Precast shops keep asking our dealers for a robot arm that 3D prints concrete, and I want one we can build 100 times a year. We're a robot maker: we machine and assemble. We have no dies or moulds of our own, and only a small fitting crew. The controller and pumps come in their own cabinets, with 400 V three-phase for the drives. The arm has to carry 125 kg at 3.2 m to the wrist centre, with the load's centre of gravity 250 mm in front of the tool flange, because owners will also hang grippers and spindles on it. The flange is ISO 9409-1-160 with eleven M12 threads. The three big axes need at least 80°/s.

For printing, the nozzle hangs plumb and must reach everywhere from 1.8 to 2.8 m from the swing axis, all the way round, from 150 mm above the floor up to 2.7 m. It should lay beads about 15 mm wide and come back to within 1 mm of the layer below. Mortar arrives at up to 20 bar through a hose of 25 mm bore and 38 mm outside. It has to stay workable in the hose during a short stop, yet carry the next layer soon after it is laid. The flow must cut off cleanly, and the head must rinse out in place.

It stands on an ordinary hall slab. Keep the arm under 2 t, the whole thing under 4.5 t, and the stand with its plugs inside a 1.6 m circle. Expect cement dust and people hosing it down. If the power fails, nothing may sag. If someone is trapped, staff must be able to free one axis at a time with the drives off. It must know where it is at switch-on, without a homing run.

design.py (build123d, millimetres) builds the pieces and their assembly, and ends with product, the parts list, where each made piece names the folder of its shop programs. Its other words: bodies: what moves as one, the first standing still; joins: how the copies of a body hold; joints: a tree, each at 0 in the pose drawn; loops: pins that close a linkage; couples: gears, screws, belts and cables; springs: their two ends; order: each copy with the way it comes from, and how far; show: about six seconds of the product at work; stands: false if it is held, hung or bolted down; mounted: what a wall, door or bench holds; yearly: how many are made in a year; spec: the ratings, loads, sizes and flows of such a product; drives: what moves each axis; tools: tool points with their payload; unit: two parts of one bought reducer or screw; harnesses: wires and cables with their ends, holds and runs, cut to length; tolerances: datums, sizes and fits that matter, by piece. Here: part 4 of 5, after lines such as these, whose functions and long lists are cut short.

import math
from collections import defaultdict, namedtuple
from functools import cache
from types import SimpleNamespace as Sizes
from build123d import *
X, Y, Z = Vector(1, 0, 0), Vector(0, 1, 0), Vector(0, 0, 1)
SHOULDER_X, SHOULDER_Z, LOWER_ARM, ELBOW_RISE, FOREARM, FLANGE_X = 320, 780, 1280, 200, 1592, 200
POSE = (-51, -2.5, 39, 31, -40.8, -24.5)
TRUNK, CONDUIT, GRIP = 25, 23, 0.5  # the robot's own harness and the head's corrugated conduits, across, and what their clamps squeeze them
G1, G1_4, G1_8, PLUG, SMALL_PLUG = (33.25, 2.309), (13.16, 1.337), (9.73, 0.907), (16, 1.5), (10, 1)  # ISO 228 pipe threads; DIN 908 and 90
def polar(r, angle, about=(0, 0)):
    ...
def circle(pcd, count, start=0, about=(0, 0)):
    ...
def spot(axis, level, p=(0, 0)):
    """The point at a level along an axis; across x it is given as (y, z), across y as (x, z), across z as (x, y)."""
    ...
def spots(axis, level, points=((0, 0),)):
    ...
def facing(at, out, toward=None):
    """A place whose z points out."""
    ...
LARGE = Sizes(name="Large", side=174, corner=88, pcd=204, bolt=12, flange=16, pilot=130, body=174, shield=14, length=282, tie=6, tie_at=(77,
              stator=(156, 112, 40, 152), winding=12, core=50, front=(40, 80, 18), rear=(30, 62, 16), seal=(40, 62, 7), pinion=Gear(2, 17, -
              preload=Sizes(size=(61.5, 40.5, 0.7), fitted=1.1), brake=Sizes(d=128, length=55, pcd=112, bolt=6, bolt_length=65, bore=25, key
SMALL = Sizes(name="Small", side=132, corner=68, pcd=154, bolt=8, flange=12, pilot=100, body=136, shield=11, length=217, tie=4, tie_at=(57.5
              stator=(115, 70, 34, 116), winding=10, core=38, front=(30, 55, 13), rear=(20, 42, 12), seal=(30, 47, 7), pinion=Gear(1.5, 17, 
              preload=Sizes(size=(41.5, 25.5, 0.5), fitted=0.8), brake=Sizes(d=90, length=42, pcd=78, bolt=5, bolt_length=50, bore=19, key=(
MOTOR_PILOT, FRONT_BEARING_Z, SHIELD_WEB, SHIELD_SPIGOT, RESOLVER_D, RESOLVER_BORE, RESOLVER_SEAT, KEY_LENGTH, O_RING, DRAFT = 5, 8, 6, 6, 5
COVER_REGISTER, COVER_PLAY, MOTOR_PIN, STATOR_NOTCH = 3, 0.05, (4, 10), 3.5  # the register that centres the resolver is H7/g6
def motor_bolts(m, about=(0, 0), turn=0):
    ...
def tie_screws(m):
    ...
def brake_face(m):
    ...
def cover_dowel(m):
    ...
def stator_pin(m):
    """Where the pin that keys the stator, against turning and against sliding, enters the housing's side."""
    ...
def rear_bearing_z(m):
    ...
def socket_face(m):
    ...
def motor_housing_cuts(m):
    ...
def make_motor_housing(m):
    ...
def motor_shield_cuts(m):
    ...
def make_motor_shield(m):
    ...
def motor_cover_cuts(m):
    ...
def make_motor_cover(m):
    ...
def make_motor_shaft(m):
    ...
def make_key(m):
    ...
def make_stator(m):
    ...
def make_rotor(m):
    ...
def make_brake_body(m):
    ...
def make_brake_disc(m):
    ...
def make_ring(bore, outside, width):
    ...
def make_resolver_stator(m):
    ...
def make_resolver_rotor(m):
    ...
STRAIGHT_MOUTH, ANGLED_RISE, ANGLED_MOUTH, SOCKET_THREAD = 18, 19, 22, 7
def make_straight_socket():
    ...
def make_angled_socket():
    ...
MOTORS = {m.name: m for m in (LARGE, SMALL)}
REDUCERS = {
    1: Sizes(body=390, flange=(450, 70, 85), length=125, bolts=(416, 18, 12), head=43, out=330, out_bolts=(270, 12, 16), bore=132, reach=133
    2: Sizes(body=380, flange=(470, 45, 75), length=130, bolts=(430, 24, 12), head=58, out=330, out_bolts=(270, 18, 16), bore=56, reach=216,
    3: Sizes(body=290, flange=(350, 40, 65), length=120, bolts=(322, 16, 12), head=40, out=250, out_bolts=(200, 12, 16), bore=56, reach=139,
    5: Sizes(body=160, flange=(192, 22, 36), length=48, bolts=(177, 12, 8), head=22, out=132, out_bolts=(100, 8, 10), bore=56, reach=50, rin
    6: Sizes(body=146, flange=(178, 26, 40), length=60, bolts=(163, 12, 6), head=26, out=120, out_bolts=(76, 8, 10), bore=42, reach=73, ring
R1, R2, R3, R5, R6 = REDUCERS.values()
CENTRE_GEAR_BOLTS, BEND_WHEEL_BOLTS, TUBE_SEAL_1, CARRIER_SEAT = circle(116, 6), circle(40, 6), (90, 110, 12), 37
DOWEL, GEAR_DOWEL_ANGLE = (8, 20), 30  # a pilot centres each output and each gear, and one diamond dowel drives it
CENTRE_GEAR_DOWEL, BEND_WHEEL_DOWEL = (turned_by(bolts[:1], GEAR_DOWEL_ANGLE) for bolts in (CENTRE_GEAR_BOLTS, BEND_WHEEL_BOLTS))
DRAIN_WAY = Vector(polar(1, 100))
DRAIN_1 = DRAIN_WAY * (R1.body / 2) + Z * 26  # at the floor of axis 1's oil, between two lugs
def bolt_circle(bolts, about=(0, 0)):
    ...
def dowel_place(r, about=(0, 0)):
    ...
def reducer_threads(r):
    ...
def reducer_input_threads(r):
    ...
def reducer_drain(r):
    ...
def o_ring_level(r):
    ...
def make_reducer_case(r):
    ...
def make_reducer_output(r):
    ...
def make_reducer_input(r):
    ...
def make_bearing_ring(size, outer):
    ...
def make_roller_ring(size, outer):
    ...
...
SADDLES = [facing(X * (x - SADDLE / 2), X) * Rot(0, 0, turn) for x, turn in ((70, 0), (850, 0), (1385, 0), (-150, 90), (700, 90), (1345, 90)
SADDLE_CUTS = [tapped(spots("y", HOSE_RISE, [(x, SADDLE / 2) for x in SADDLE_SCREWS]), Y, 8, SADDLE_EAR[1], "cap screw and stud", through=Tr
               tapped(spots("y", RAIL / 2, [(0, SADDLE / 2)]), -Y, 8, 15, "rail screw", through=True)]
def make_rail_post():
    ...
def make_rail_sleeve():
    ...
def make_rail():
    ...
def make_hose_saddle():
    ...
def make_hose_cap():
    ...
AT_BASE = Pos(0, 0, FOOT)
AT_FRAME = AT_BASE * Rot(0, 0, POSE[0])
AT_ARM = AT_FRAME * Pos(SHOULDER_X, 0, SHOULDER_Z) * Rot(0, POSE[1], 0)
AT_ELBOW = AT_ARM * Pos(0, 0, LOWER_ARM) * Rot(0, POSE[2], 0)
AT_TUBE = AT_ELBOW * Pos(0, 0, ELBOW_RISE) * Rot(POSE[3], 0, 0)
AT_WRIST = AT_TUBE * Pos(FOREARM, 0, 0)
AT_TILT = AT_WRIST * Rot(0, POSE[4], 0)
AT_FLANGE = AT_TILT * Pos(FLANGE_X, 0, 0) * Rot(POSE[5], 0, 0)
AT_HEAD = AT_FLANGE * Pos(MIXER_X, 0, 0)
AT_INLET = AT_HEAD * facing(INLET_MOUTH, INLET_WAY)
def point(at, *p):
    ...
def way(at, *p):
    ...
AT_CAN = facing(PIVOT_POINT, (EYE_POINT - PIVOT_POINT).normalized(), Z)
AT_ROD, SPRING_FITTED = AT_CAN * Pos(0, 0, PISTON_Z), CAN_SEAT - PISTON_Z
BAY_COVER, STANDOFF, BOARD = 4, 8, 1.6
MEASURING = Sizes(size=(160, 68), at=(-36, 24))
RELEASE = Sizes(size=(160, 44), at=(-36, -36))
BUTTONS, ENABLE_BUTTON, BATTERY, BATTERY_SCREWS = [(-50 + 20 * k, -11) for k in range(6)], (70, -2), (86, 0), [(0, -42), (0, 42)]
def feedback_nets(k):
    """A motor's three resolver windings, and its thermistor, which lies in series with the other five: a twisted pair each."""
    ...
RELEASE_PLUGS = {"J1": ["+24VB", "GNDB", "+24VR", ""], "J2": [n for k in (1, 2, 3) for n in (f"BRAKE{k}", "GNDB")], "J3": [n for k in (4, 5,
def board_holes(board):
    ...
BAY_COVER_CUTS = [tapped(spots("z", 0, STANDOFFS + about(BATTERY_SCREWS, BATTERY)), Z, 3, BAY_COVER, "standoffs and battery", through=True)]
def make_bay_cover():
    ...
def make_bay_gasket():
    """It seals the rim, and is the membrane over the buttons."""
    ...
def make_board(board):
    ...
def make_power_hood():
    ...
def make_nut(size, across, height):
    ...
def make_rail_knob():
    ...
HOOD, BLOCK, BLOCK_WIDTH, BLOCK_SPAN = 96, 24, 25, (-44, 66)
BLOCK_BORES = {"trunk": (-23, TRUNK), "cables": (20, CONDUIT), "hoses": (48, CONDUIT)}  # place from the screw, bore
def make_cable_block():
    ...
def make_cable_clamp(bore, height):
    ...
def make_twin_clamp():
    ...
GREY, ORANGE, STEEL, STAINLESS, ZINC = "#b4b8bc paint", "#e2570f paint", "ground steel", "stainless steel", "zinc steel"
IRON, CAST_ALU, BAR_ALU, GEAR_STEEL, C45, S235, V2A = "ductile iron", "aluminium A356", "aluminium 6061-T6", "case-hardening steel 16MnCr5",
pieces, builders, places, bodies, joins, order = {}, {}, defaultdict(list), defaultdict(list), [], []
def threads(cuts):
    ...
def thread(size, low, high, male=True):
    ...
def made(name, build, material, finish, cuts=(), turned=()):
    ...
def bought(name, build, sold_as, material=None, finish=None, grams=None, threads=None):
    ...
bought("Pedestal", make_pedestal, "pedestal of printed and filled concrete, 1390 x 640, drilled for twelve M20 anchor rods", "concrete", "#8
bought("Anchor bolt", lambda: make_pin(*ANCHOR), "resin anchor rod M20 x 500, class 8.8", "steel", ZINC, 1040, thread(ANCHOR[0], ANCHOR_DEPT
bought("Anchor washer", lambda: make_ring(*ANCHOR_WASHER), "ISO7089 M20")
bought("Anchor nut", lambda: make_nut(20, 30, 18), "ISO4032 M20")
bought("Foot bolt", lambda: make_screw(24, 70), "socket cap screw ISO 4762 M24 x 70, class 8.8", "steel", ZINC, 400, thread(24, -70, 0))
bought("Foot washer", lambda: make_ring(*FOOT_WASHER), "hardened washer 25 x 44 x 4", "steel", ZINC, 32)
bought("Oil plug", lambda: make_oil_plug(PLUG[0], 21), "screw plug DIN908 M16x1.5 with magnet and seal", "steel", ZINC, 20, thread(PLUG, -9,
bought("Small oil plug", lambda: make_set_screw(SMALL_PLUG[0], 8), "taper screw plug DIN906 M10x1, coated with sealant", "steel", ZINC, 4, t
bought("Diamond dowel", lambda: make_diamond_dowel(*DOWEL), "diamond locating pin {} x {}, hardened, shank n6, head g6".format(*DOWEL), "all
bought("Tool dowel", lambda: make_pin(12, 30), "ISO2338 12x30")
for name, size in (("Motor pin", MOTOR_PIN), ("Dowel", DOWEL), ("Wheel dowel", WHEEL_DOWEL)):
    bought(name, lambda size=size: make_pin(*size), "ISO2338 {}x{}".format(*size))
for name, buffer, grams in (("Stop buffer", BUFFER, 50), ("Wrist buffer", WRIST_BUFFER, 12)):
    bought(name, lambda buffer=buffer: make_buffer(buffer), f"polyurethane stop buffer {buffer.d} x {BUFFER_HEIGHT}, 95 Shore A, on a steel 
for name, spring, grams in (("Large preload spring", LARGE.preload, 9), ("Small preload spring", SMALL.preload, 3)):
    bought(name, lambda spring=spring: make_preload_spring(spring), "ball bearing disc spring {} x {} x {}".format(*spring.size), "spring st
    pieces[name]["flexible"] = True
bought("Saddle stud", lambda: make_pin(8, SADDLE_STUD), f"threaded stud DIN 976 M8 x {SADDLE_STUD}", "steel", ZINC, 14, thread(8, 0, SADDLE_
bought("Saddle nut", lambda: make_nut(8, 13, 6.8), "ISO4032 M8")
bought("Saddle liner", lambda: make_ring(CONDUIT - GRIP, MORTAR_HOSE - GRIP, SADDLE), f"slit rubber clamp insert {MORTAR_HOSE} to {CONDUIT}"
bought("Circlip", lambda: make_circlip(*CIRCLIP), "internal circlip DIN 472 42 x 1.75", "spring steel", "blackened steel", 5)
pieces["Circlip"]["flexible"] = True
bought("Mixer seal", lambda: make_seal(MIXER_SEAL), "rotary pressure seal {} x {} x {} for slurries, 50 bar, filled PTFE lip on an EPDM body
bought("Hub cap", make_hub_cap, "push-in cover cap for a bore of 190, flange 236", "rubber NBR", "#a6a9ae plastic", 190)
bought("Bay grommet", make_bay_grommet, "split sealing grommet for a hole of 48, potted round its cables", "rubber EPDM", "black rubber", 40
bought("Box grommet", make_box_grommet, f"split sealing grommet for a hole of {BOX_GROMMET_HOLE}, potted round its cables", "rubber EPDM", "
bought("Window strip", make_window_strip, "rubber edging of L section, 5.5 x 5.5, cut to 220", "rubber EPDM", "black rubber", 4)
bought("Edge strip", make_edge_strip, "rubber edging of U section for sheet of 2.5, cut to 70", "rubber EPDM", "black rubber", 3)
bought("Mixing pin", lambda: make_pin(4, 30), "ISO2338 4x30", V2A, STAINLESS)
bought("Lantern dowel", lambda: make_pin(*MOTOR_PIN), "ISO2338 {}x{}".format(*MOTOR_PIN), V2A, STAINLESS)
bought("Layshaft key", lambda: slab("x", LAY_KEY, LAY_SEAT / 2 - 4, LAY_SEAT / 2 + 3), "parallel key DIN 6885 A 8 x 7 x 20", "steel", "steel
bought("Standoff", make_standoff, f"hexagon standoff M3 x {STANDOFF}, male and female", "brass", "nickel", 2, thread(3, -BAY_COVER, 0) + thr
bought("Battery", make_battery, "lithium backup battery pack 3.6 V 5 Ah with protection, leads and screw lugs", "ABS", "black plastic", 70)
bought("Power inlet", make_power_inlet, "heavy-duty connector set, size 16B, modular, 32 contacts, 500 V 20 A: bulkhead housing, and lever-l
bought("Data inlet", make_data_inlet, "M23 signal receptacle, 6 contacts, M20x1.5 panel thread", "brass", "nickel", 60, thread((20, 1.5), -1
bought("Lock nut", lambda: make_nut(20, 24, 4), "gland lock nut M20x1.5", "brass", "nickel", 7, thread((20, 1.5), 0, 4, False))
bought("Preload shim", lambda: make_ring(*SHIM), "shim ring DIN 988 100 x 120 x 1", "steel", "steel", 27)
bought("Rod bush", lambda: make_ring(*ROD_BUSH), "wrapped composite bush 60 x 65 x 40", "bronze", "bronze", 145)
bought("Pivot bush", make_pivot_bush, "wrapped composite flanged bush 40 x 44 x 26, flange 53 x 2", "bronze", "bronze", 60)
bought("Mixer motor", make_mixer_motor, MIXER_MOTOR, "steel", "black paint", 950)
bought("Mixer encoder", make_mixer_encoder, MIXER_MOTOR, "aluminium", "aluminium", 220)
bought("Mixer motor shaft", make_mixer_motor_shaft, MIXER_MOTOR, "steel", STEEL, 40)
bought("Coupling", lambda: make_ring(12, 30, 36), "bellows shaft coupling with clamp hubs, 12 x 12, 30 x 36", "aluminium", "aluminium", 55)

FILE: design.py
bought("Pinch valve", make_pinch_valve, "piston-actuated pinch valve DN25 PN25, G1, double-acting, shuts on 25 bar with 6 bar of air", "aluminium", "#a9b0b5 paint", 1600, thread(G1, -16, 0) + thread(G1, VALVE_LENGTH - 20, VALVE_LENGTH, False))
bought("Inlet tee", make_inlet_tee, "stainless cam-lock inlet tee DN25, G1, with a G1/4 gauge port, and its coupler on a keeper chain", V2A, STAINLESS, 800,
       thread(G1, -16, 0) + thread(G1_4, TEE_LENGTH - 14, TEE_LENGTH, False))
bought("Inlet coupler", make_hose_coupling, pieces["Inlet tee"]["bought"], V2A, STAINLESS, 600)
bought("Keeper chain", make_keeper_chain, pieces["Inlet tee"]["bought"], V2A, STAINLESS, 10)
bought("Pressure sensor", make_pressure_sensor, "compact flush-diaphragm pressure transmitter 0 to 40 bar, 24 V, 4 to 20 mA, G1/4, side socket M8", V2A, STAINLESS, 90, thread(G1_4, -14, 0))
bought("Injector", make_injector, "air-piloted accelerator injection valve, G1/4, 40 bar, with a nose 10 x 22 and a spring-shut poppet in its tip", "stainless steel 316", STAINLESS, 520, thread(G1_4, -11, 0))
bought("Injector poppet", make_injector_poppet, pieces["Injector"]["bought"], "stainless steel 316", STAINLESS, 2)
bought("Air valve", make_air_valve, "5/2 solenoid valve 24 V 2 W with push-in ports", "aluminium", "white paint", 150)
bought("Flushing valve", make_flush_valve, "angled non-return valve for flushing water, G1/8, push-in 6", V2A, STAINLESS, 110, thread(G1_8, -8, 0))

made("Mounting plate", make_mounting_plate, S235, "#7f8790 paint")
made("Sole plate", make_sole_plate, S235, "#7f8790 paint", SOLE_CUTS)
made("Base", make_base, IRON, GREY, BASE_CUTS)
made("Connector box", make_connector_box, "steel DC01", ZINC, BOX_CUTS)
made("Connector panel", make_connector_panel, "steel DC01", ZINC, PANEL_CUTS)
made("Box lid", make_box_lid, S235, ZINC)
made("Box partition", make_box_partition, "steel DC01", ZINC)
made("Box floor", make_box_floor, "steel DC01", ZINC)
made("Panel gasket", make_panel_gasket, "rubber EPDM", "black rubber")
made("Frame", make_frame, IRON, GREY, FRAME_CUTS)
made("Centre gear", make_centre_gear, GEAR_STEEL, "steel")
made("Cable tube", make_cable_tube, C45, "blackened steel")
made("Stop pin", make_stop_pin, "alloy steel 42CrMo4", GREY)
made("Stop axle", make_stop_axle, "alloy steel 42CrMo4", "blackened steel")
made("Bay cover", make_bay_cover, S235, GREY, BAY_COVER_CUTS)
made("Bay gasket", make_bay_gasket, "rubber EPDM", "black rubber")
made("Measuring board", lambda: make_board(MEASURING), "FR4", "green")
made("Brake release board", lambda: make_board(RELEASE), "FR4", "green")
made("Lower arm", make_lower_arm, IRON, GREY, LOWER_ARM_CUTS)
made("Balancer housing", make_balancer_housing, IRON, GREY, CAN_CUTS)
made("Balancer end plate", make_end_plate, S235, GREY)
made("Spring piston", make_piston, C45, "blackened steel")
made("Balancer rod", make_balancer_rod, "alloy steel 42CrMo4", "chrome", ROD_CUTS, thread(ROD_THREAD, *ROD_THREAD_SPAN))
made("Rod eye", make_rod_eye, IRON, GREY, EYE_CUTS)
made("Eye spacer", make_eye_spacer, C45, "blackened steel")
made("Eye pin", make_eye_pin, "alloy steel 42CrMo4", ZINC)
made("Pivot pin", make_pivot_pin, "alloy steel 42CrMo4", GREY)
made("Elbow housing", make_elbow_housing, IRON, GREY, ELBOW_CUTS)
made("Gear cover", make_gear_cover, CAST_ALU, GREY, GEAR_COVER_CUTS)
made("Roll wheel", make_roll_wheel, GEAR_STEEL, "steel")
made("Cable sleeve", make_cable_sleeve, C45, "blackened steel")
made("Layshaft", make_layshaft, GEAR_STEEL, STEEL)
made("Lay wheel", make_lay_wheel, GEAR_STEEL, "steel")
made("Forearm tube", make_forearm_tube, IRON, GREY, TUBE_CUTS)
made("Seal ring", make_seal_ring, C45, "blackened steel")
made("Extender", make_extender, IRON, GREY, EXTENDER_CUTS)
made("Wrist housing", make_wrist_housing, IRON, GREY, WRIST_CUTS)
made("Wrist cover", make_wrist_cover, CAST_ALU, GREY)
made("Bend wheel", make_bend_wheel, GEAR_STEEL, "steel")
made("Idler gear", make_idler, GEAR_STEEL, "steel")
made("Idler stud", make_idler_stud, "alloy steel 42CrMo4", "steel")
made("Pivot sleeve", make_pivot_sleeve, "alloy steel 42CrMo4", "blackened steel")
made("Tilt housing", make_tilt_housing, IRON, GREY, TILT_CUTS)
made("Cable carrier", make_cable_carrier, "steel DC01", ZINC)
made("Tool disc", make_tool_disc, "alloy steel 42CrMo4", "nickel", TOOL_DISC_CUTS)
made("Adapter plate", make_adapter_plate, BAR_ALU, "aluminium")
made("Head bracket", make_head_bracket, CAST_ALU, ORANGE, BRACKET_CUTS)
made("Mixer body", make_mixer_body, "stainless steel 316", ORANGE, MIXER_BODY_CUTS)  # it bears cement, acid accelerator and flushing water
made("Bearing lantern", make_lantern, V2A, ORANGE, LANTERN_CUTS)
made("Mixer shaft", make_mixer_shaft, "stainless steel 420", STAINLESS)
made("Nozzle", make_nozzle, V2A, STAINLESS, NOZZLE_CUTS)
made("Nozzle tip", make_nozzle_tip, V2A, STAINLESS, (), thread(NOZZLE_THREAD, *TIP_THREAD_SPAN))
made("Rail post", make_rail_post, S235, ZINC)
made("Rail sleeve", make_rail_sleeve, S235, ZINC)
made("Hose rail", make_rail, S235, "#85898e paint")
made("Hose saddle", make_hose_saddle, BAR_ALU, "aluminium", SADDLE_CUTS)
made("Hose cap", make_hose_cap, BAR_ALU, "aluminium")
made("Cable block", make_cable_block, "acetal (POM)", "white plastic")
BLOCK_WASHER = (8.4, 24, 2)  # it spreads the screw's load on plastic
bought("Block washer", lambda: make_ring(*BLOCK_WASHER), "large washer ISO 7093 M8", "steel", ZINC, 6)
bought("Inlet nut", lambda: make_nut(4, 7, 3.2), "ISO4032 M4")
bought("Earth nut", lambda: make_nut(5, 8, 4.7), "ISO4032 M5")
bought("Weld nut", lambda: make_nut(5, 10, 4), "hexagon weld nut DIN 929 M5", "steel", ZINC, 2, thread(5, 0, 4, False))
bought("Twin clamp", make_twin_clamp, f"hinged twin conduit clamp 2 x {CONDUIT} on an M8 stud", "steel", "black plastic", 70, thread(8, -9, 0))
bought("Rail bolt", lambda: make_hexagon_bolt(12, RAIL_STUD, 18, 7.5), f"hexagon bolt M12 x {RAIL_STUD}, class 8.8", "steel", ZINC, 130, thread(12, -RAIL_STUD, 36 - RAIL_STUD))
bought("Rail knob", make_rail_knob, f"clamping handle with an M12 x {RAIL_STUD} stud", "steel", "black plastic", 180, thread(12, -RAIL_STUD, 36 - RAIL_STUD))
bought("Power hood", make_power_hood, pieces["Power inlet"]["bought"], "aluminium", "dark grey paint", 260)
bought("Damper", make_damper, "polyurethane buffer block 56 x 56 x 20 with a steel insert", "rubber", "black rubber", 80)


# ---------------------------------------------------------------- putting copies in their places, in order
# Screws and the balancer's eye are set in locking compound, which also seals those that pass into oil or grease; it is left out
# The socket screws of reducers, gears and flanges are of class 12.9.
def place(name, at, body):
    places[name].append(at)
    bodies[body].append(last(name))
    return last(name)


def last(name):
    return f"{name}-{len(places[name])}"


class Bench:
    """A sub-assembly: its copies go onto one body, are placed in one link's coordinates and come in the order of the calls."""

    def __init__(self, name, at, body):
        self.name, self.at, self.body, self.steps = name, at, body, []

    def move_to(self, at, body):
        self.at, self.body = at, body

    def bring(self, copies, side, travel):
        self.steps.append({"put": copies, "from": list(way(self.at, side)), "travel": travel} if self.steps else {"put": copies})

    def fit(self, name, at=Pos(), side=Z, travel=200, body=None, join=None):
        """Fits one copy; join is (how, the copy that it is joined to)."""
        self.bring([place(name, self.at * at, body or self.body)], side, travel)
        if join:
            joins.append([last(name), join[1], join[0]])
        return last(name)

    def several(self, name, points, out, travel=80, join=None):
        put = [place(name, self.at * facing(p, out), self.body) for p in points]
        self.bring(put, out, travel)
        joins.extend([copy, join[1], join[0]] for copy in put if join)

    def screws(self, size, length, points, out, clear=20):
        self.several(bought(f"Screw M{size}x{length}", lambda: make_screw(size, length), f"ISO4762 M{size}x{length}"), points, out, length + clear)

    def buffers(self, name, seats):
        for at in seats:
            self.fit(name, at, way(at, Z), 20)

    def clamp(self, bore, height, at, out, along):
        """Screws a cable clamp in, and gives its hold."""
        name = bought(f"Cable clamp {bore}", lambda: make_cable_clamp(bore, height), f"rubber-lined hinged cable clamp {bore} on an M8 stud", "steel", ZINC, 30 + height // 2, thread(8, -9, 0))
        return {"by": self.fit(name, facing(at, out, along), out, 40), "at": list(point(self.at, at + out * height)), "along": list(way(self.at, along))}

    def bearing(self, name, size, at, side, inner, outer, kind="deep groove ball bearing", travel=200):
        """Fits both rings, or one of a bearing that comes apart; inner and outer are (body, the copy that the ring is pressed to, unless it floats)."""
        grams, rings = 0.0045 * (size[1] ** 2 - size[0] ** 2) * size[2], []
        build, inner_share = (make_roller_ring, 0.23) if kind.startswith("cylindrical") else (make_bearing_ring, 0.5)
        for ring, body, host in [(ring, *fit) for ring, fit in (("inner", inner), ("outer", outer)) if fit]:
            piece = bought(f"{name} {ring} ring", lambda ring=ring: build(size, ring == "outer"), "{} {} x {} x {}".format(kind, *size), "bearing steel", STEEL, round(grams * (inner_share if ring == "inner" else 1 - inner_share)))
            rings.append(place(piece, self.at * at, body))
            if host:
                joins.append([rings[-1], host, "press"])
        self.bring(rings, side, travel)

    def seal(self, size, at, out, host, travel=60, wet_outside=False):
        """Presses a shaft seal in flush, with its lip toward the wet side."""
        name = bought("Shaft seal {}x{}".format(*size), lambda: make_seal(size), "rotary shaft seal {} x {} x {}, type A, nbr".format(*size), "rubber NBR", "black rubber", round(0.0017 * (size[1] ** 2 - size[0] ** 2) * size[2]))
        self.fit(name, facing(at - out * size[2], out) if wet_outside else facing(at, -out), out, travel, join=("press", host))

    def o_ring(self, bore, at, out):
        self.fit(bought(f"O-ring {bore}", lambda: make_o_ring(bore), f"ORING {bore}x{O_RING}"), facing(at, out), out, 80)

    def mount(self, bench, side, travel, path=None):
        order.append({"group": bench.name, "steps": bench.steps})
        self.bring(["@" + bench.name], side, travel)
        if path:
            self.steps[-1] = {"put": ["@" + bench.name], "path": [list(way(self.at, move)) for move in (side * travel, *path)]}


for m in MOTORS.values():
    kit = f"frameless servo motor {m.stator[0]} x {m.stator[3] - m.stator[2]}, 400 V, {m.amps} A and {m.torque} N m at standstill, up to {m.rpm} rpm, with PTC"
    brake, resolver = f"spring-applied brake {m.brake.torque} N m, 24 V, bore {m.brake.bore}, {m.brake.d} x {m.brake.length}", "frameless resolver, size 21, one pole pair"
    made(f"{m.name} motor housing", lambda m=m: make_motor_housing(m), IRON, GREY, motor_housing_cuts(m))  # iron grows with heat as the stack and the bearing do, so both stay tight
    made(f"{m.name} motor shield", lambda m=m: make_motor_shield(m), IRON, GREY, motor_shield_cuts(m))
    made(f"{m.name} motor cover", lambda m=m: make_motor_cover(m), CAST_ALU, GREY, motor_cover_cuts(m))
    made(f"{m.name} pinion shaft", lambda m=m: make_motor_shaft(m), GEAR_STEEL, STEEL)
    bought(f"{m.name} stator", lambda m=m: make_stator(m), kit, "laminated steel and copper", "copper", 8600 if m is LARGE else 4100)
    bought(f"{m.name} rotor", lambda m=m: make_rotor(m), kit, "steel with neodymium magnets", "nickel", 6400 if m is LARGE else 1500)
    bought(f"{m.name} brake", lambda m=m: make_brake_body(m), brake, "steel", ZINC, m.brake.grams)
    bought(f"{m.name} brake disc", lambda m=m: make_brake_disc(m), brake, "steel hub with linings", "blackened steel", m.brake.grams // 9)
    bought(f"{m.name} brake key", lambda m=m: make_key(m), "parallel key DIN 6885 A {} x {} x 20".format(*m.brake.key), "steel", "steel", m.brake.key[0])
bought("Resolver stator", lambda: make_resolver_stator(SMALL), resolver, "laminated steel and copper", "steel", 130)
bought("Resolver rotor", lambda: make_resolver_rotor(SMALL), resolver, "laminated steel and copper", "copper", 55)
bought("Straight socket", make_straight_socket, "M23 hybrid receptacle, 14 contacts, 630 V 28 A, M20x1.5", "brass", "nickel", 70, thread((LARGE.socket[1], 1.5), -SOCKET_THREAD, 0))
bought("Angled socket", make_angled_socket, "M17 hybrid swivel receptacle, angled, 14 contacts, 630 V 14 A, M16x1.5", "zinc", "nickel", 55, thread((SMALL.socket[1], 1.5), -SOCKET_THREAD, 0))
servos = {}


def servo(link, axis, m, at, out, socket_side, tooth=None, swivel=0, travel=300, path=None):
    """Builds the motor of an axis on the bench and screws it to its pad."""
    spot_on_link, rotor = facing(at, out, socket_side), f"rotor {axis}"
    b = Bench(f"motor {axis}", link.at * spot_on_link, link.body)
    r = Bench(rotor, link.at * facing(at, out, tooth), rotor)
    spin, back = b.at.inverse() * r.at, brake_face(m)
    shaft = r.fit(f"{m.name} pinion shaft")
    magnets = r.fit(f"{m.name} rotor", join=("glue", shaft), travel=220)
    housing = b.fit(f"{m.name} motor housing")
    b.bearing(f"{m.name} front bearing", m.front, Pos(0, 0, FRONT_BEARING_Z), Z, (rotor, shaft), (b.body, housing), "deep groove ball bearing, clearance C3,")
    stator = b.fit(f"{m.name} stator", join=("press", housing))  # into the heated housing, which it also earths
    b.fit("Motor pin", facing((0, STATOR_NOTCH - m.stator[0] / 2, stator_pin(m).Z), -Y), -Y, 30, join=("press", housing))
    b.mount(r, Z, 240)
    b.bearing(f"{m.name} rear bearing", m.rear, Pos(0, 0, rear_bearing_z(m)), Z, (rotor, shaft), (b.body, None))
    b.fit(f"{m.name} preload spring", Pos(0, 0, back - SHIELD_WEB))
    shield = b.fit(f"{m.name} motor shield")
    b.fit("Motor pin", Pos(cover_dowel(m) - Z * (MOTOR_PIN[1] / 2)), Z, 30, join=("press", shield))
    b.fit(f"{m.name} brake key", spin, way(spin, X), 90, rotor, ("press", shaft))
    b.bring([place(f"{m.name} brake disc", r.at * Pos(0, 0, back), rotor), place(f"{m.name} brake", b.at * Pos(0, 0, back), b.body)], Z, 100)
    b.screws(m.brake.bolt, m.brake.bolt_length, spots("z", back + m.brake.length, circle(m.brake.pcd, 3, 60)), Z)
    b.fit("Resolver rotor", Pos(0, 0, m.resolver[0]), body=rotor, join=("glue", shaft))
    c = Bench(f"motor cover {axis}", b.at, b.body)
    cover = c.fit(f"{m.name} motor cover")
    c.fit("Resolver stator", Pos(0, 0, m.resolver[0]), -Z, join=("glue", cover))
    mouth = facing((socket_face(m), 0, m.socket[0]), X, -Z) * Rot(0, 0, swivel)
    socket = c.fit("Straight socket" if m is LARGE else "Angled socket", mouth, X, 40)
    b.mount(c, Z, 120)
    b.screws(m.tie, m.tie_length, spots("z", m.length, tie_screws(m)), Z)
    b.seal(m.seal, Z * -MOTOR_PILOT, -Z, housing, 80, wet_outside=True)
    b.o_ring(m.pilot, Z * (-O_RING / 2), -Z)
    link.mount(b, out, travel, path)
    link.screws(m.bolt, 40 if m is LARGE else 25, [point(spot_on_link, *p, m.flange) for p in motor_bolts(m)], out)
    servos[axis] = Sizes(size=m, at=b.at, mouth=b.at * mouth, shaft=shaft, stator=stator, rotor=magnets, brake=last(f"{m.name} brake"), resolver=last("Resolver stator"), socket=socket, body=b.body)

def reducer(link, axis, at, out, case_body, output_body, input_body, side, input_turn=0):
    """Sets a reducer with its O-ring into its pilot and screws its case down; out points from its output face toward its motor."""
    r, frame = REDUCERS[axis], facing(at, out)
    unit, b = f"cycloidal reducer with main bearings and seal, {r.body} across, {r.ratio} to 1, {r.torque} N m", Bench(f"reducer {axis}", link.at * frame, case_body)
    parts = (("case", make_reducer_case, GREY, reducer_drain(r), case_body, 0), ("output", make_reducer_output, "steel", reducer_threads(r), output_body, 0), ("input", make_reducer_input, STEEL, reducer_input_threads(r), input_body, input_turn))
    turn = {1: -POSE[0], 2: POSE[1], 3: -POSE[2], 5: POSE[4], 6: -POSE[5]}[axis]
    b.bring([place(bought(f"Reducer {axis} {part}", lambda build=build: build(r), unit, "alloy steel", finish, 1000 * kg, threads(cuts)), b.at * Rot(0, 0, turn * (part == "output") + extra), body)
             for (part, build, finish, cuts, body, extra), kg in zip(parts, r.kg)], Z, 0)
    ring = bought(f"O-ring {r.ring}", lambda: make_o_ring(r.body - 1.6 * O_RING), f"NBR O-ring, cord {O_RING}, bore {r.ring} before it is stretched 2% into its groove", "rubber NBR", "black rubber", round(r.ring / 80))
    b.fit(ring, Pos(0, 0, o_ring_level(r)), -Z if r is R5 else Z, 80)
    if r is R1:
        b.several("Oil plug", [DRAIN_1 - DRAIN_WAY], DRAIN_WAY)
    b.fit("Diamond dowel", Rot(0, 0, turn) * Pos(*dowel_place(r)[0]), -Z, 40, output_body, ("press", f"Reducer {axis} output-1"))
    link.mount(b, side, 400)
    level, face = (r.flange[2], 1) if r is R5 else (r.head, -1)
    link.screws(r.bolts[2], {1: 65, 2: 40, 3: 45, 5: 30, 6: 25}[axis], [point(frame, *p, level) for p in bolt_circle(r.bolts)], out * face)


# base, frame and axis 1
bodies["base"] = []
stand = Bench("stand", AT_FRAME, "frame")
stand.fit("Frame")
pin = Bench("stop pin", AT_FRAME * Pos(STOP_PIN_X, 0, STOP_PIN_Z), "frame")
pin.fit("Stop pin", body="stop pin")
pin.fit("Stop axle", facing((0, 0, 0), X, -Z), X, 100)
stand.mount(pin, -Z, 120)
stand.screws(10, 30, spots("z", STOP_PIN_Z - 4, [(STOP_PIN_X + x, 0) for x in AXLE_SCREWS]), -Z)
CENTRE_GEAR_TURN = MOTOR_1_ANGLE + 180 / CENTRE_GEAR.teeth
gear = Bench("centre gear", AT_FRAME * Pos(0, 0, BASE_TOP + R1.reach) * Rot(0, 0, CENTRE_GEAR_TURN), "centre gear")
gear.fit("Centre gear")
gear.fit("Diamond dowel", Pos(*CENTRE_GEAR_DOWEL[0]) * Rot(0, 0, GEAR_DOWEL_ANGLE), -Z, 40, join=("press", "Centre gear-1"))
order.append({"group": gear.name, "steps": gear.steps})
reducer(stand, 1, Z * BASE_TOP, Z, "frame", "base", "centre gear", -Z, CENTRE_GEAR_TURN)
gear.steps = order[-1]["steps"]  # the gear, with its dowel, goes onto the reducer while that is on the bench
gear.bring(["@" + gear.name], Z, 200)
gear.screws(6, 25, spots("z", 14, CENTRE_GEAR_BOLTS), Z)
stand.fit("Cable tube", Pos(0, 0, FRAME_ROOF - 2), Z, 900)
stand.screws(5, 14, spots("z", FRAME_ROOF + 3, CABLE_TUBE_SCREWS), Z)
stand.several("Oil plug", spots("z", FRAME_ROOF - 1, OIL_1), Z)
stand.move_to(AT_BASE, "base")
stand.seal(TUBE_SEAL_1, Z * BASE_TOP, -Z, "Reducer 1 output-1")
plinth = Bench("base casting", AT_BASE, "base")
plinth.fit("Base")
plinth.screws(12, 16, spots("z", SYNC_PAD, SYNC_SCREWS), Z)
stand.mount(plinth, -Z, 200)
stand.screws(16, 75, spots("z", BASE_CEILING, bolt_circle(R1.out_bolts)), -Z)

footing = Bench("footing", Pos(0, 0, PEDESTAL_HEIGHT), "base")
footing.fit("Mounting plate")
for turn in (0, 180):
    footing.fit("Sole plate", Rot(0, 0, turn) * Pos(SOLE_X, 0, PLATE), join=("weld", "Mounting plate-1"))
robot = Bench("robot", Pos(), "base")
robot.fit("Pedestal")
robot.several("Anchor bolt", spots("z", PEDESTAL_HEIGHT - ANCHOR_DEPTH, ANCHORS), Z, ANCHOR[1], ("glue", "Pedestal-1"))
robot.mount(footing, Z, 100)
robot.several("Anchor washer", spots("z", PEDESTAL_HEIGHT + PLATE, ANCHORS), Z)
robot.several("Anchor nut", spots("z", PEDESTAL_HEIGHT + PLATE + ANCHOR_WASHER[2], ANCHORS), Z)
robot.mount(stand, Z, 200)
robot.move_to(AT_BASE, "base")
for p in spots("z", LUG - 2, FOOT_BOLTS):
    robot.fit("Foot washer", Pos(p), Z, 200)
    robot.fit("Foot bolt", Pos(p + Z * FOOT_WASHER[2]), Z, 200)
connections = Bench("connector box", AT_BASE, "base")
connections.fit("Connector box")
for p in spots("x", BOX_REAR + BOX_SHEET / 2, PANEL_SCREWS):
    connections.fit("Weld nut", facing(p, X), X, 20, join=("weld", "Connector box-1"))
inlet_room = Bench("inlet room", AT_BASE, "base")
inlet_room.fit("Box partition")
inlet_room.several("Weld nut", spots("x", ROOM_REAR + BOX_SHEET / 2, ROOM_SCREWS), X, 20, ("weld", "Box partition-1"))
inlet_room.fit("Box floor", Pos(0, 0, BOX_SPAN[0]), -Z, 40, join=("weld", "Box partition-1"))
connections.mount(inlet_room, Z, 200)
connections.fit("Box lid", Pos(0, 0, BASE_PAD), join=("weld", "Connector box-1"))
joins += [["Box partition-1", "Connector box-1", "weld"], ["Box floor-1", "Connector box-1", "weld"], ["Box partition-1", "Box lid-1", "weld"]]
AT_BOX_GROMMET = facing(spot("x", BOX_FRONT + BOX_SHEET / 2, BOX_GROMMET), X)
connections.fit("Box grommet", AT_BOX_GROMMET, X, 30, join=("press", "Connector box-1"))
connections.fit("Window strip", Pos(BOX_FRONT, 0, 0), X, 30, join=("glue", "Connector box-1"))
robot.mount(connections, -X, 400)
robot.screws(10, 25, spots("z", BASE_PAD + LID, LID_SCREWS), Z)
robot.move_to(AT_FRAME, "frame")
servo(robot, 1, LARGE, spot("z", FRAME_PAD, MOTOR_1), Z, -Y, -Vector(*MOTOR_1), travel=750)

# shoulder and lower arm
reducer(robot, 2, spot("y", ARM_SEAT, SHOULDER), Y, "frame", "lower arm", "rotor 2", -Y)
servo(robot, 2, LARGE, spot("y", MOTOR_2_Y, SHOULDER), Y, -Z)
robot.several("Oil plug", spots("y", MOTOR_2_Y - 5, OIL_2), Y)
robot.buffers("Stop buffer", SHOULDER_BUFFERS)
robot.move_to(AT_ARM, "lower arm")
robot.fit("Lower arm", side=-Y, travel=400)
robot.screws(16, 60, spots("y", HUB_FLOOR, bolt_circle(R2.out_bolts)), -Y)
robot.fit("Hub cap", facing(Y * HUB_FLOOR, -Y), -Y, join=("press", "Lower arm-1"))
robot.buffers("Stop buffer", ELBOW_BUFFERS)

# balancer: a press holds the springs until the eye is screwed on and its pin is in the arm
eye = Bench("rod eye", AT_ROD * facing(Z * (ROD_LENGTH + EYE_NECK), Y, Z), "balancer rod")
eye.fit("Rod eye")
eye.bearing("Eye bearing", EYE_BEARING, Pos(0, 0, -EYE_BEARING[2] / 2), Z, ("lower arm", "Eye pin-1"), ("balancer rod", "Rod eye-1"), "sealed spherical roller bearing 22207,")
for side in (Z, -Z):
    eye.fit("Eye spacer", facing(side * (EYE_BEARING[2] / 2), side), side, 40, "lower arm")
plunger = Bench("plunger", AT_ROD, "balancer rod")
plunger.fit("Balancer rod")
plunger.fit("Spring piston", side=-Z)
plunger.screws(10, 35, spots("z", PISTON_SINK - PISTON_RIM, ROD_SCREWS), -Z)
can = Bench("balancer", AT_CAN, "balancer")
can.fit("Balancer housing")
for level, side in ((CAN_NOSE, Z), (CAN_GUIDE, -Z)):
    can.fit("Rod bush", facing(Z * level, -side), side, 600, join=("press", "Balancer housing-1"))
for side in (Y, -Y):
    can.fit("Pivot bush", facing(side * TRUNNION, -side), side, 60, join=("press", "Balancer housing-1"))
for k, (name, spring) in enumerate(SPRINGS.items()):  # from a spring works: they work at 800 MPa, where cold-drawn wire of this size takes a set
    sold_as = f"hot-coiled compression spring DIN 2096, 51CrV4, peened and preset, ends ground, {spring.hand}-hand: wire {spring.wire}, outside {spring.outer}, {spring.coils} active coils, free length {spring.free}"
    bought(f"{name} spring", lambda spring=spring: make_spring(spring), sold_as, "spring steel", "blackened steel", round(0.0194 * spring.wire ** 2 * (spring.outer - spring.wire) * (spring.coils + 1.7)))
    can.fit(f"{name} spring", facing(Z * (CAN_SEAT + k * SPRING_STEP), -Z), -Z, spring.free)
can.mount(plunger, -Z, 720)
can.mount(eye, Z, 80)
can.fit("Balancer end plate", Pos(0, 0, CAN_REAR - END_PLATE), -Z)
can.screws(10, 30, spots("z", CAN_REAR - END_PLATE, CAN_SCREWS), -Z)
robot.move_to(AT_CAN, "balancer")
robot.mount(can, -Z, 120, [X * 600])
robot.move_to(AT_FRAME, "frame")
for side in (Y, -Y):
    robot.fit("Pivot pin", facing(spot("y", BALANCER_Y, PIVOT) + side * HORN_OUTSIDE, side), side, 120)
    robot.screws(8, 20, [p + side * (HORN_OUTSIDE + 6) for p in spots("y", BALANCER_Y, about(PIVOT_SCREWS, PIVOT))], side)
    robot.screws(10, 16, [p + side * HORN_PAD for p in spots("y", BALANCER_Y, HORN_SCREWS)], side)
robot.move_to(AT_ARM, "lower arm")
robot.fit("Eye pin", facing(spot("y", EARS[0][0], EYE), -Y), -Y, 220)
robot.screws(6, 16, spots("y", EARS[0][0] - 6, about(EYE_SCREWS, EYE)), -Y)

# elbow housing with axes 3 and 4
elbow = Bench("upper arm", AT_ELBOW, "elbow")
elbow.fit("Elbow housing")
elbow.bearing("Front tube bearing", FRONT_BEARING, facing(spot("x", FRONT_BEARING_X, ROLL), X), X, ("forearm", "Forearm tube-1"), ("elbow", "Elbow housing-1"), "angular contact ball bearing 71930,")
elbow.seal(TUBE_SEAL, spot("x", BARREL_NOSE, ROLL), X, "Elbow housing-1")
LAY_ROLLERS = "cylindrical roller bearing NJ 205 E,"
forearm = Bench("forearm tube", AT_TUBE, "forearm")
forearm.fit("Forearm tube")
forearm.fit("Seal ring", facing(X * (TUBE_SHOULDER - SEAL_RING), X), -X, 420, join=("press", "Forearm tube-1"))
elbow.mount(forearm, X, 450)
elbow.bearing("Rear tube bearing", REAR_BEARING, facing(spot("x", REAR_BEARING_X, ROLL), X), -X, ("forearm", "Forearm tube-1"), ("elbow", "Elbow housing-1"), "angular contact ball bearing 7020,")
elbow.fit("Preload shim", facing(spot("x", REAR_BEARING_X, ROLL), -X), -X, body="forearm")  # picked by thickness to set the two bearings
elbow.bearing("Layshaft bearing", LAY_BEARING, facing(spot("x", LAY_BEARINGS_X[0], LAY), X), -X, None, ("elbow", "Elbow housing-1"), LAY_ROLLERS)
LAY_TURN = LAY_ANGLE + 180 + (180 - (POSE[3] - LAY_ANGLE) * ROLL_WHEEL.teeth) / LAY_PINION.teeth
MOTOR_4_TURN = MOTOR_4_ANGLE + 180 + (180 - (LAY_TURN - MOTOR_4_ANGLE) * LAY_WHEEL.teeth) / SMALL.pinion.teeth
lay = Bench("layshaft", AT_ELBOW * facing(spot("x", 0, LAY), X) * Rot(0, 0, LAY_TURN), "layshaft")
lay.fit("Layshaft")
lay.fit("Layshaft key", side=X, join=("press", "Layshaft-1"))
lay.fit("Lay wheel", Pos(0, 0, LAY_WHEEL_X), join=("press", "Layshaft-1"))
for at, side in ((LAY_BEARINGS_X[0], Z), (LAY_SHOULDER, -Z)):  # the ribs of both inner rings lie on the shaft's shoulders
    lay.bearing("Layshaft bearing", LAY_BEARING, facing(Z * at, side), side, ("layshaft", "Layshaft-1"), None, LAY_ROLLERS)
elbow.mount(lay, -X, 150)
wheel = Bench("roll wheel", AT_TUBE * facing(X * ROLL_WHEEL_X, X), "forearm")
wheel.fit("Roll wheel")
wheel.fit("Cable sleeve", Pos(0, 0, -42), -Z, join=("glue", "Roll wheel-1"))
elbow.move_to(AT_TUBE, "forearm")
elbow.several("Wheel dowel", spots("x", TUBE_END + WHEEL_DOWEL[1] / 2, WHEEL_DOWELS), -X, join=("press", "Forearm tube-1"))
elbow.mount(wheel, -X, 150)
elbow.screws(10, 80, spots("x", ROLL_WHEEL_X + 14, WHEEL_SCREWS), -X)
elbow.move_to(AT_ELBOW, "elbow")
case = Bench("gear cover", AT_ELBOW, "elbow")
case.fit("Gear cover")
case.bearing("Layshaft bearing", LAY_BEARING, facing(spot("x", LAY_BEARINGS_X[1], LAY), X), X, None, ("elbow", "Gear cover-1"), LAY_ROLLERS)
for p in spots("x", CASE_FACE + 10, CASE_DOWELS):
    elbow.fit("Dowel", facing(p, -X), -X, 40, join=("press", "Elbow housing-1"))
elbow.mount(case, -X, 200)  # bedded in liquid flange sealant, as is the roll wheel on the tube; the film is left out
elbow.screws(8, 25, spots("x", CASE_FACE - COVER_FLANGE, CASE_SCREWS), -X)
elbow.seal(SLEEVE_SEAL, spot("x", CASE_BACK, ROLL), -X, "Gear cover-1")
elbow.several("Oil plug", spots("x", CASE_BACK + 1, COVER_PLUGS), -X)
servo(elbow, 4, SMALL, spot("x", MOTOR_4_X, MOTOR_4), X, Z.rotate(Axis.X, MOTOR_4_CLOCK), spot("x", 0, polar(1, MOTOR_4_TURN)), swivel=180, travel=450)
reducer(elbow, 3, Y * ELBOW_SEAT, Y, "elbow", "lower arm", "rotor 3", -Y)
servo(elbow, 3, LARGE, Y * MOTOR_3_Y, Y, X, travel=42, path=[Z * -6, Y * 48, Z * -300])
elbow.several("Oil plug", spots("y", OIL_3_Y - 1, OIL_3), Y)
robot.mount(elbow, Y, 300)
robot.screws(16, 55, spots("y", TOP_FLOOR, bolt_circle(R3.out_bolts, ELBOW)), -Y)
robot.move_to(AT_TUBE, "forearm")
robot.fit("Extender", side=X)
for p in spots("x", TUBE_FLANGE - FLANGE_GRIP, FLANGE_SCREWS):
    robot.screws(12, 45, [p], -X)

# wrist with axes 5 and 6
tilt = Bench("tilt", AT_TILT, "tilt")
tilt.fit("Tilt housing")
tilt.bearing("Pivot bearing", PIVOT_BEARING, facing(Y * TILT_LUG[0], Y), -Y, ("forearm", None), ("tilt", "Tilt housing-1"), "sealed thin section bearing 61812,")
reducer(tilt, 6, X * (FLANGE_X - DISC), -X, "tilt", "flange", "rotor 6", X)
servo(tilt, 6, SMALL, X * MOTOR_6_X, -X, -Y)
for side in (Z, -Z):
    tilt.several("Small oil plug", [X * OIL_6 + side * (TILT_R - 2)], side)
tilt.move_to(AT_FLANGE * facing((0, 0, 0), X), "flange")
tilt.fit("Tool disc")
tilt.screws(10, 30, spots("z", -17, bolt_circle(R6.out_bolts)), Z)
wrist = Bench("wrist", AT_WRIST, "forearm")
wrist.fit("Wrist housing")
wrist.buffers("Wrist buffer", WRIST_BUFFERS)
wrist.mount(tilt, X, 350)
reducer(wrist, 5, Y * TILT_SEAT, Y, "forearm", "tilt", "bend wheel", Y)
wrist.move_to(AT_TILT, "tilt")
wrist.screws(10, 55, spots("y", TILT_SEAT + CARRIER_SEAT, bolt_circle(R5.out_bolts)), Y)
bend = Bench("bend wheel", AT_WRIST * facing(Y * (TILT_SEAT + R5.reach), Y), "bend wheel")
bend.fit("Bend wheel")
bend.fit("Diamond dowel", Pos(*BEND_WHEEL_DOWEL[0]) * Rot(0, 0, GEAR_DOWEL_ANGLE), -Z, 40, join=("press", "Bend wheel-1"))
wrist.move_to(bend.at, "bend wheel")
wrist.mount(bend, Z, 200)
wrist.screws(6, 25, spots("z", 10, BEND_WHEEL_BOLTS), Z)
wrist.move_to(AT_WRIST, "forearm")
wrist.fit("Idler stud", facing(spot("y", CHEEK, IDLER), Y), Y)
idler = Bench("idler", AT_WRIST * facing(spot("y", TILT_SEAT + R5.reach, IDLER), Y) * Rot(0, 0, 180 / BEND_GEAR.teeth), "idler")
idler.fit("Idler gear")
idler.bearing("Idler bearing", IDLER_BEARING, Pos(0, 0, 2), Z, ("forearm", "Idler stud-1"), ("idler", "Idler gear-1"), "double row ball bearing 3205,")
wrist.mount(idler, Y, 60)
wrist.fit(bought("Idler washer", lambda: make_ring(10.5, 28, 4), "hardened washer DIN 6340 M10", "steel", "blackened steel", 16), facing(spot("y", IDLER_TOP, IDLER), Y), Y)
wrist.several(bought("Idler bolt", lambda: make_hexagon_bolt(10, 50, 16, 6.4), "ISO4017 M10x50"), spots("y", IDLER_TOP + 4, [IDLER]), Y)
wrist.fit("Pivot sleeve", facing(Y * -CHEEK, -Y), -Y)
wrist.screws(6, 16, spots("y", -CHEEK - 5, SLEEVE_SCREWS), -Y)
wrist.move_to(AT_TILT, "tilt")
wrist.fit("Cable carrier", side=-Y, travel=80)
wrist.screws(4, 12, spots("y", CARRIER_FOOT - CARRIER_SHEET, CARRIER_SCREWS), -Y)
robot.mount(wrist, X, 100)
for p in spots("x", WRIST_FLANGE - FLANGE_GRIP, FLANGE_SCREWS):
    robot.screws(12, 45, [p], -X)

# mixing head: the pump's mortar hose is coupled to the inlet for printing
holder = Bench("head holder", AT_HEAD, "flange")
holder.fit("Head bracket")
holder.fit("Adapter plate", facing(X * -MIXER_X, X), -X)
holder.screws(10, 65, spots("x", 7 - MIXER_X, BRACKET_SCREWS), -X)
holder.fit("Tool dowel", facing(spot("x", -15 - MIXER_X, TOOL_HOLES[0]), X), -X, 50, join=("press", "Adapter plate-1"))
robot.move_to(AT_HEAD, "flange")
robot.mount(holder, X, 100)
robot.screws(12, 30, spots("x", ADAPTER_RIM - MIXER_X, ADAPTER_SCREWS), X)
stirrer = Bench("mixer shaft", AT_HEAD, "mixer")
stirrer.fit("Mixer shaft")
for level, side in zip(MIXER_BEARING_Z, (-Z, Z)):
    stirrer.bearing("Mixer bearing", MIXER_BEARING, Pos(0, 0, level), side, ("mixer", "Mixer shaft-1"), ("flange", "Bearing lantern-1"), "sealed stainless ball bearing 6004,", 260)
spindle = Bench("mixer spindle", AT_HEAD, "flange")
spindle.fit("Bearing lantern")
spindle.mount(stirrer, Z, 360)
spindle.fit("Circlip", Pos(0, 0, CIRCLIP_Z), Z, 70)
for level in MIXER_SEAL_Z[:0:-1]:  # they pass clear over the stem's cross holes, and a cone leads them onto their track
    spindle.fit("Mixer seal", facing(Z * level, -Z), -Z, 220, join=("press", "Bearing lantern-1"))
spindle.o_ring(BODY_PILOT, Z * (BODY_TOP - O_RING / 2), -Z)
for level, side in MIXER_PINS:
    spindle.fit("Mixing pin", facing(Z * level - side * 15, side), side, 40, "mixer", ("press", "Mixer shaft-1"))
spindle.fit("Coupling", Pos(0, 0, 132), body="mixer", join=("clamp", "Mixer shaft-1"))
spindle.bring([place(name, AT_HEAD * Pos(0, 0, MIXER_MOTOR_Z), body) for name, body in (("Mixer motor", "flange"), ("Mixer encoder", "flange"), ("Mixer motor shaft", "mixer"))], Z, 60)
joins.append(["Mixer motor shaft-1", "Coupling-1", "clamp"])
spindle.screws(4, 12, spots("z", MIXER_MOTOR_Z + 4, MIXER_MOTOR_SCREWS), Z)
robot.fit("Mixer body", side=X)
robot.screws(8, 70, spots("x", EAR_FACE, BODY_SCREWS), X)
robot.several("Lantern dowel", spots("z", BODY_TOP - MOTOR_PIN[1] / 2, [LANTERN_DOWEL]), Z, 30, ("press", "Mixer body-1"))
robot.mount(spindle, Z, 260)
robot.screws(6, 16, spots("z", BODY_TOP + LANTERN_FLANGE[1], LANTERN_SCREWS), Z)
robot.o_ring(BODY_PILOT, Z * (BODY_BOTTOM + O_RING / 2), -Z)
robot.fit("Nozzle", side=-Z)
robot.screws(6, 20, spots("z", BODY_BOTTOM - 10, NOZZLE_SCREWS), -Z)
robot.fit("Nozzle tip", side=-Z)
AT_INJECTOR, AT_AIR_VALVE = facing((INJECTOR_X, 0, INJECTOR_Z), X, Z), facing(spot("y", -BRACKET_HALF, AIR_VALVE), -Y)
AT_FLUSH = [facing((0, 19, FLUSH_Z), Y, Z), facing(Vector(CHAMBER_FLUSH) - Y, Y, Z)]
doser = Bench("injector", AT_HEAD * AT_INJECTOR, "flange")
doser.bring([place(name, doser.at, doser.body) for name in ("Injector", "Injector poppet")], Z, 0)
doser.o_ring(round(LANCE - 1.5 * O_RING), Z * (LANCE_TIP + LANCE_RING), -Z)
robot.mount(doser, X, 100)
for at in AT_FLUSH:
    robot.fit("Flushing valve", at, Y)
robot.fit("Air valve", AT_AIR_VALVE, -Y)
robot.screws(4, 30, spots("y", -BRACKET_HALF - 24, VALVE_SCREWS), -Y)
robot.move_to(AT_INLET, "flange")
AT_TEE = Pos(0, 0, VALVE_LENGTH) * Rot(0, 0, 197)
AT_SENSOR = AT_TEE * Pos(0, 0, TEE_LENGTH) * Rot(0, 0, -47)
robot.fit("Pinch valve")
robot.bring([place(name, AT_INLET * AT_TEE, "flange") for name in ("Inlet tee", "Inlet coupler", "Keeper chain")], Z, 60)
joins.append(["Keeper chain-1", "Inlet tee-1", "linked"])
robot.fit("Pressure sensor", AT_SENSOR, Z, 40)

# hose rail
robot.move_to(AT_ELBOW * Pos(0, RAIL_Y, RAIL_Z), "elbow")
robot.several("Rail post", spots("z", POST_PAD - RAIL_Z, [(x, 0) for x in POSTS]), Z)
rail = Bench("rail", robot.at, "elbow")
rail.fit("Hose rail")
for k, saddle in enumerate(SADDLES):
    rail.move_to(robot.at * saddle, "elbow")
    rail.fit("Hose saddle", side=Y, travel=40)
    rail.screws(8, 16, [spot("y", RAIL / 2 - RAIL_WALL, (0, SADDLE / 2))], -Y, RAIL + 20)
    rail.several("Saddle stud", [spot("y", HOSE_RISE - SADDLE_EAR[1], (SADDLE_SCREWS[1], SADDLE / 2))], Y, 30)
    if k < CONDUIT_SADDLES:
        rail.fit("Saddle liner", Pos(0, HOSE_RISE, 0), Y, 60)
rail.move_to(robot.at, "elbow")
robot.mount(rail, Z, 200)
robot.several("Rail sleeve", spots("z", RAIL_WALL - RAIL / 2, [(x, 0) for x in POSTS]), Z)
robot.fit("Rail knob", Pos(POSTS[0], 0, RAIL / 2))
robot.fit("Rail bolt", Pos(POSTS[1], 0, RAIL / 2))

# boards and covers
AT_BAY = AT_FRAME * facing(spot("y", BAY_FACE + GASKET - GASKET_SQUEEZE, BAY), -Y)
bay = Bench("board bay", AT_BAY, "frame")
bay.fit("Bay cover")
bay.fit("Bay gasket", join=("glue", "Bay cover-1"))
for name, board in (("Measuring board", MEASURING), ("Brake release board", RELEASE)):
    bay.several("Standoff", spots("z", 0, about(board_holes(board), board.at)), Z)
    bay.fit(name, Pos(*board.at, STANDOFF))
    bay.screws(3, 6, spots("z", STANDOFF + BOARD, about(board_holes(board), board.at)), Z)
bay.fit("Battery", Pos(*BATTERY))
bay.screws(3, 6, spots("z", 2, about(BATTERY_SCREWS, BATTERY)), Z)
panel = Bench("connector panel", AT_BASE, "base")
panel.fit("Connector panel")
panel.fit("Panel gasket", facing(X * (PANEL_FACE + BOX_SHEET), X), X, 40, join=("glue", "Connector panel-1"))
panel.fit("Edge strip", Pos(PANEL_FACE + BOX_SHEET / 2, 0, BOX_SPAN[0]), -Z, 20, join=("glue", "Connector panel-1"))
panel.fit("Power inlet", facing(spot("x", PANEL_FACE, POWER_INLET), -X), -X)
panel.screws(4, 12, spots("x", PANEL_FACE - 4, INLET_SCREWS), -X)
panel.several("Inlet nut", spots("x", PANEL_FACE + BOX_SHEET, INLET_SCREWS), X)
panel.fit("Data inlet", facing(spot("x", PANEL_FACE, DATA_INLET), -X), -X)
panel.fit("Lock nut", facing(spot("x", PANEL_FACE + BOX_SHEET, DATA_INLET), X), X)
panel.screws(5, 16, spots("x", PANEL_FACE, [EARTH_STUD]), -X)
EARTH_LUG = PANEL_FACE + BOX_SHEET + 4.7
for level in (PANEL_FACE + BOX_SHEET, EARTH_LUG + LUG_SHEET):  # one nut fixes the stud, the other holds the earth wire's lug
    panel.several("Earth nut", spots("x", level, [EARTH_STUD]), X)

# ---------------------------------------------------------------- wiring
# The controller stands in a cabinet of its own, with the mains switch and a breaker for each rail. Its stop circuit lets the drives brake the arm, cuts +24VB,
# and drops the drives' contactors once the brakes have closed (stop category 1). Six more, closed by springs, then short the motors' windings while the drives are off.
#   400 V, 20 A (axes 1 to 3) and 7.5 A (4 to 6): one servo drive for each motor -> floor cable -> power inlet -> a screened 4-core cable -> the motor's socket.
#   Earth, 4 mm2: the cabinet's earth bar -> a core each of the floor cable -> pins 28 to 30 -> panel, base and lower arm. The cable's screen is clamped all round in the hood's gland.
#   Each other link carries a motor, whose earth core ends on its socket's shell and on its stator.
#   +24VB, 4.7 A: brake contactor -> power inlet -> brake release board (a relay, a fuse and a 33 V suppressor for each axis) -> a 2-core cable -> each brake.
#   +24VR, 2 A, taken ahead of the stop circuit and backed up by a 7 Ah battery in the cabinet: it opens one brake while the enable button and the button of that axis are both held.
#   +24V, 0.1 A, and RS-485: axis computer -> data inlet -> measuring board -> four twisted pairs in a screen -> each resolver and thermistor.
#   The screens end on the plugs' metal shells, and on the board's ground. 3.6 V battery: it feeds the exciters, converters and processor that count turns while the cabinet is off.
#   48 V, 6 A: the pump station's mixer drive -> head cables -> mixer motor; 5 V its encoder; 24 V the pressure transmitter and the air valve.
def led(at, *points):
    return [list(point(at, *p)) for p in points]


def cable_end(at, p, out, by, on=None, **more):
    return {"by": by, "at": list(point(at, p)), "out": list(way(at, Vector(out).normalized())), **({"on": on} if on else {}), **more}


def breakout(at, p, along):
    return {"at": list(point(at, p)), "along": list(way(at, Vector(along).normalized()))}


def cable(kind, start, finish, nets, first, second, colours, amps):
    """A cable whose cores lie on consecutive pins, from first at its start and from second at its finish."""
    return {"kind": kind, "from": start, "to": finish, "cores": [[net, str(first + k), str(second + k), colours[k], 0 if net == "PE" else amps] for k, net in enumerate(nets)]}


def tied(*via):
    return {"via": list(via), "cover": "ties"}


def motor_nets(k):
    return [f"U{k}", f"V{k}", f"W{k}", "PE", f"BRAKE{k}", "GNDB", *feedback_nets(k)]


def motor_end(k):
    s = servos[k]
    return cable_end(s.mouth, Z * STRAIGHT_MOUTH, Z, "M23 14", s.socket) if s.size is LARGE else cable_end(s.mouth, (ANGLED_MOUTH, 0, ANGLED_RISE), X, "M17 14", s.socket)


PHASES, SIGNALS = ["black", "brown", "grey", "green-yellow"], ["white", "brown", "green", "yellow", "grey", "pink", "blue", "red"]

RESOLVER_CABLE = "4x2x0.14 screened twisted pair robot cable"
POWER_PINS = [*[(net, 6 if m is LARGE else 1, m.amps) for k, m in enumerate([LARGE] * 3 + [SMALL] * 3, 1) for net in motor_nets(k)[:4]],
              *[(net, 1, 4.7) for net in RELEASE_PLUGS["J1"][:3]], *[("PE", LARGE.mm2, 0)] * 3]
BLOCKS = {"base": (AT_BASE * facing(spot("z", LUG, SHELF_BLOCK), Z, Y), "base"), "roof": (AT_FRAME * facing(FRAME_POST, Z, Vector(FRAME_POST).cross(Z)), "frame"),
          "arm foot": (AT_ARM * facing(spot("y", ARM_PADS[0], ARM_CLAMPS[0]), Y, -X), "lower arm"), "arm top": (AT_ARM * facing(spot("y", ARM_PADS[1], ARM_CLAMPS[1]), Y, -X), "lower arm")}
BLOCK_TRAVEL, blocks = {"base": BASE_TOP, "frame": 60, "lower arm": 300}, defaultdict(dict)
for name, (at, body) in BLOCKS.items():
    robot.move_to(at, body)
    half = robot.fit("Cable block", facing(Z * BLOCK, Y, X), Z, BLOCK_TRAVEL[body])
    for line, (x, _) in BLOCK_BORES.items():
        blocks[line][name] = {"by": half, "after": f"Cable block-{len(places['Cable block']) + len(BLOCKS)}", **breakout(at, (x, 0, BLOCK), Y)}
earths = {}
for name, at, body in (("base earth", AT_BASE * facing(spot("z", LUG - 1, SHELF_EARTH), Z, -X), "base"), ("arm earth", AT_ARM * facing(spot("y", ARM_EARTH_PAD, ARM_EARTH), Y, -Z), "lower arm")):
    robot.move_to(at, body)
    robot.screws(6, 12, [Z * LUG_SHEET], Z, BLOCK_TRAVEL[body])
    earths[name] = cable_end(at, (0, 0, 0), X, "ring M6", last("Screw M6x12"), row=list(way(at, Z)))
robot.move_to(AT_FRAME, "frame")
AT_GROMMET = facing(spot("y", BAY_BACK, GROMMET), Y)
holds = {**blocks["trunk"], "box": {"by": "Box grommet-1", **breakout(AT_BASE * AT_BOX_GROMMET, Z * -3, Z)},
         "bay": {"by": robot.fit("Bay grommet", AT_GROMMET, Y, join=("press", "Frame-1")), **breakout(AT_FRAME * AT_GROMMET, Z * -5, Z)},
         "motor 2": robot.clamp(15, 40, spot("z", FRAME_ROOF, FRAME_CLAMPS[0]), Z, Y), "port": robot.clamp(BAY_BUNDLE, 80, spot("z", FRAME_ROOF, FRAME_CLAMPS[1]), Z, Vector(polar(1, 70)))}
robot.move_to(AT_ELBOW, "elbow")
holds["barrel"] = robot.clamp(25, 30, spot("z", POST_PAD, ELBOW_CLAMPS[0]), Z, Y)
holds["gear case"] = robot.clamp(16, 90, spot("x", CASE_BACK, COVER_CLAMP), -X, Y)
for name, at, body, lines in (("mouth", AT_HEAD * LANTERN_CLAMP, "flange", ("hoses", "cables")), ("wrist", AT_WRIST * DRESS_CLAMP, "forearm", ("cables", "hoses"))):
    robot.move_to(at, body)
    twin = robot.fit("Twin clamp", travel=40)
    for line, height in zip(lines, TWIN_BORES):
        blocks[line][name] = {"by": twin, **breakout(at, Z * height, X)}
robot.move_to(AT_WRIST, "forearm")
COIL_D = 10
COIL_Y = CARRIER_TOP - COIL_D / 2 - 0.5
cheek = robot.clamp(COIL_D, -CHEEK - COIL_Y, spot("y", -CHEEK, WRIST_CLAMP), -Y, X)
holds["wrist"] = {"tie": "Wrist housing-1", "after": "Pivot sleeve-1", **breakout(AT_WRIST, X * WRIST_TIE, X)}
holds["fork"] = breakout(BLOCKS["roof"][0], (BLOCK_BORES["trunk"][0], 42.5, BLOCK), Y)
servo(robot, 5, SMALL, spot("y", MOTOR_5_Y, MOTOR_5), -Y, -X, X)  # it is plugged in as it goes into its room

RELEASE_BOARD, MEASURING_BOARD = "Brake release board-1", "Measuring board-1"
INLINE = (WRIST_CLAMP[0] - 68, COIL_Y, WRIST_CLAMP[1])
COIL = [spot("y", COIL_Y, polar(r, 90 - 45 * k)) for k, r in enumerate((80, 85, 85, 82, 78, 74, 68, 62, 57, 52))]
board_ends = {"serial": (MEASURING_BOARD, "J7"), **{f"resolver {k}": (MEASURING_BOARD, f"J{k}") for k in range(1, 7)},
              "brake supply": (RELEASE_BOARD, "J1"), "brakes 0": (RELEASE_BOARD, "J2"), "brakes 1": (RELEASE_BOARD, "J3")}
harnesses = [{
    "name": "Manipulator", "after": cheek["by"],
    "ends": {"power": cable_end(AT_BASE, spot("x", PANEL_FACE + 12, POWER_INLET), X, "heavy-duty 32", "Connector panel-1", drawn="Power inlet-1", amps=20, fitted_in_place=True),
             "data": cable_end(AT_BASE, spot("x", PANEL_FACE + 12, DATA_INLET), X, "M23 6", "Connector panel-1", drawn="Data inlet-1", fitted_in_place=True),
             "earth": cable_end(AT_BASE, spot("x", EARTH_LUG, EARTH_STUD), -Z, "ring M5", "Screw M5x16-1", row=[1, 0, 0]), **earths,
             **{name: {"board": board, "ref": ref, "keyed": "labels and the lengths of the branches"} for name, (board, ref) in board_ends.items()},
             **{f"m{k}": motor_end(k) for k in range(1, 6)},
             "m6": cable_end(AT_WRIST, INLINE, -X, "M17 14", mates="Axis 6.inline", body="forearm", row=list(way(AT_WRIST, Z)))},
    "holds": holds,
    "runs": [tied("power", 225, "box"), ["data", 290, "box"], ["power", 150, *led(AT_BASE, (-540, -115, 90), (-565, -80, 85)), "earth"], ["box", 75, "base"], ["box", 85, "base earth"],
             ["base", 1070, *led(AT_BASE, (-240, -24, 64), (-110, -30, 70), (20, -90, 30), (70, -10, 60), (15, 0, 180), (10, 15, 350), (30, -50, 470)), "roof"],
             ["roof", 300, *led(AT_FRAME, (55, -85, 490), (10, -75, 570), (-30, -55, 620)), "m1"],
             ["roof", 354, *led(AT_FRAME, (72, -60, 440), (78, 70, 424)), "motor 2", 470, *led(AT_FRAME, (140, 300, 428), (285, 396, 500)), "m2"],
             ["roof", 42.5, "fork"], tied("fork", 345, *led(AT_FRAME, (150, -270, 480), (200, -245, 520), (165, -180, 485)), "port", 125, "bay"),
             *[["bay", length, name] for name, length in zip(board_ends, (220, 230, 230, 235, 245, 255, 270, 220, 220, 240))],
             ["fork", 900, *led(AT_FRAME, (150, -275, 445), (205, -325, 510), (230, -300, 680), (310, -277, 930)), "arm foot"], tied("arm foot", 610, "arm top"),
             ["arm foot", 285, *led(AT_ARM, (40, -255, 410), (42, -180, 380), (40, -112, 372)), "arm earth"],
             ["arm top", 1060, *led(AT_ARM, (10, -385, 1100), (-45, -398, 1210), (-45, -400, 1285), (30, -392, 1318)), *led(AT_ELBOW, (20, -382, 185), (25, -290, 255), (40, -180, 330), (58, -75, 362), (110, -15, 364)), "barrel"],
             ["barrel", 545, *led(AT_ELBOW, (160, 150, 320), (250, 165, 150), (240, 150, 30)), "m3"],
             ["barrel", 315, *led(AT_ELBOW, (150, 145, 345), (160, 198, 280), (120, 207, 232)), "m4"],
             tied("barrel", 865, *led(AT_ELBOW, (90, 170, 364), (-80, 275, 350), (-300, 290, 325), (-415, 210, 230)), "gear case"),
             ["gear case", 1630, *led(AT_ELBOW, (-400, 25, 200), (-330, 0, 200), (-180, 0, 200), (400, 0, 195)), "wrist"],
             ["wrist", 230, *led(AT_WRIST, (-450, 18, 0), (-385, 52, 0), (-345, 25, 0)), "m5"],
             ["wrist", 310, *led(AT_WRIST, (-420, -30, 14), (-352, -90, 28), (-315, -140, 46)), "m6"]],
    "wires": [["PE", f"power.{pin}", f"{end}.1", f"{LARGE.mm2} mm2 flex green-yellow"] for pin, end in enumerate(("earth", *earths), 28)],
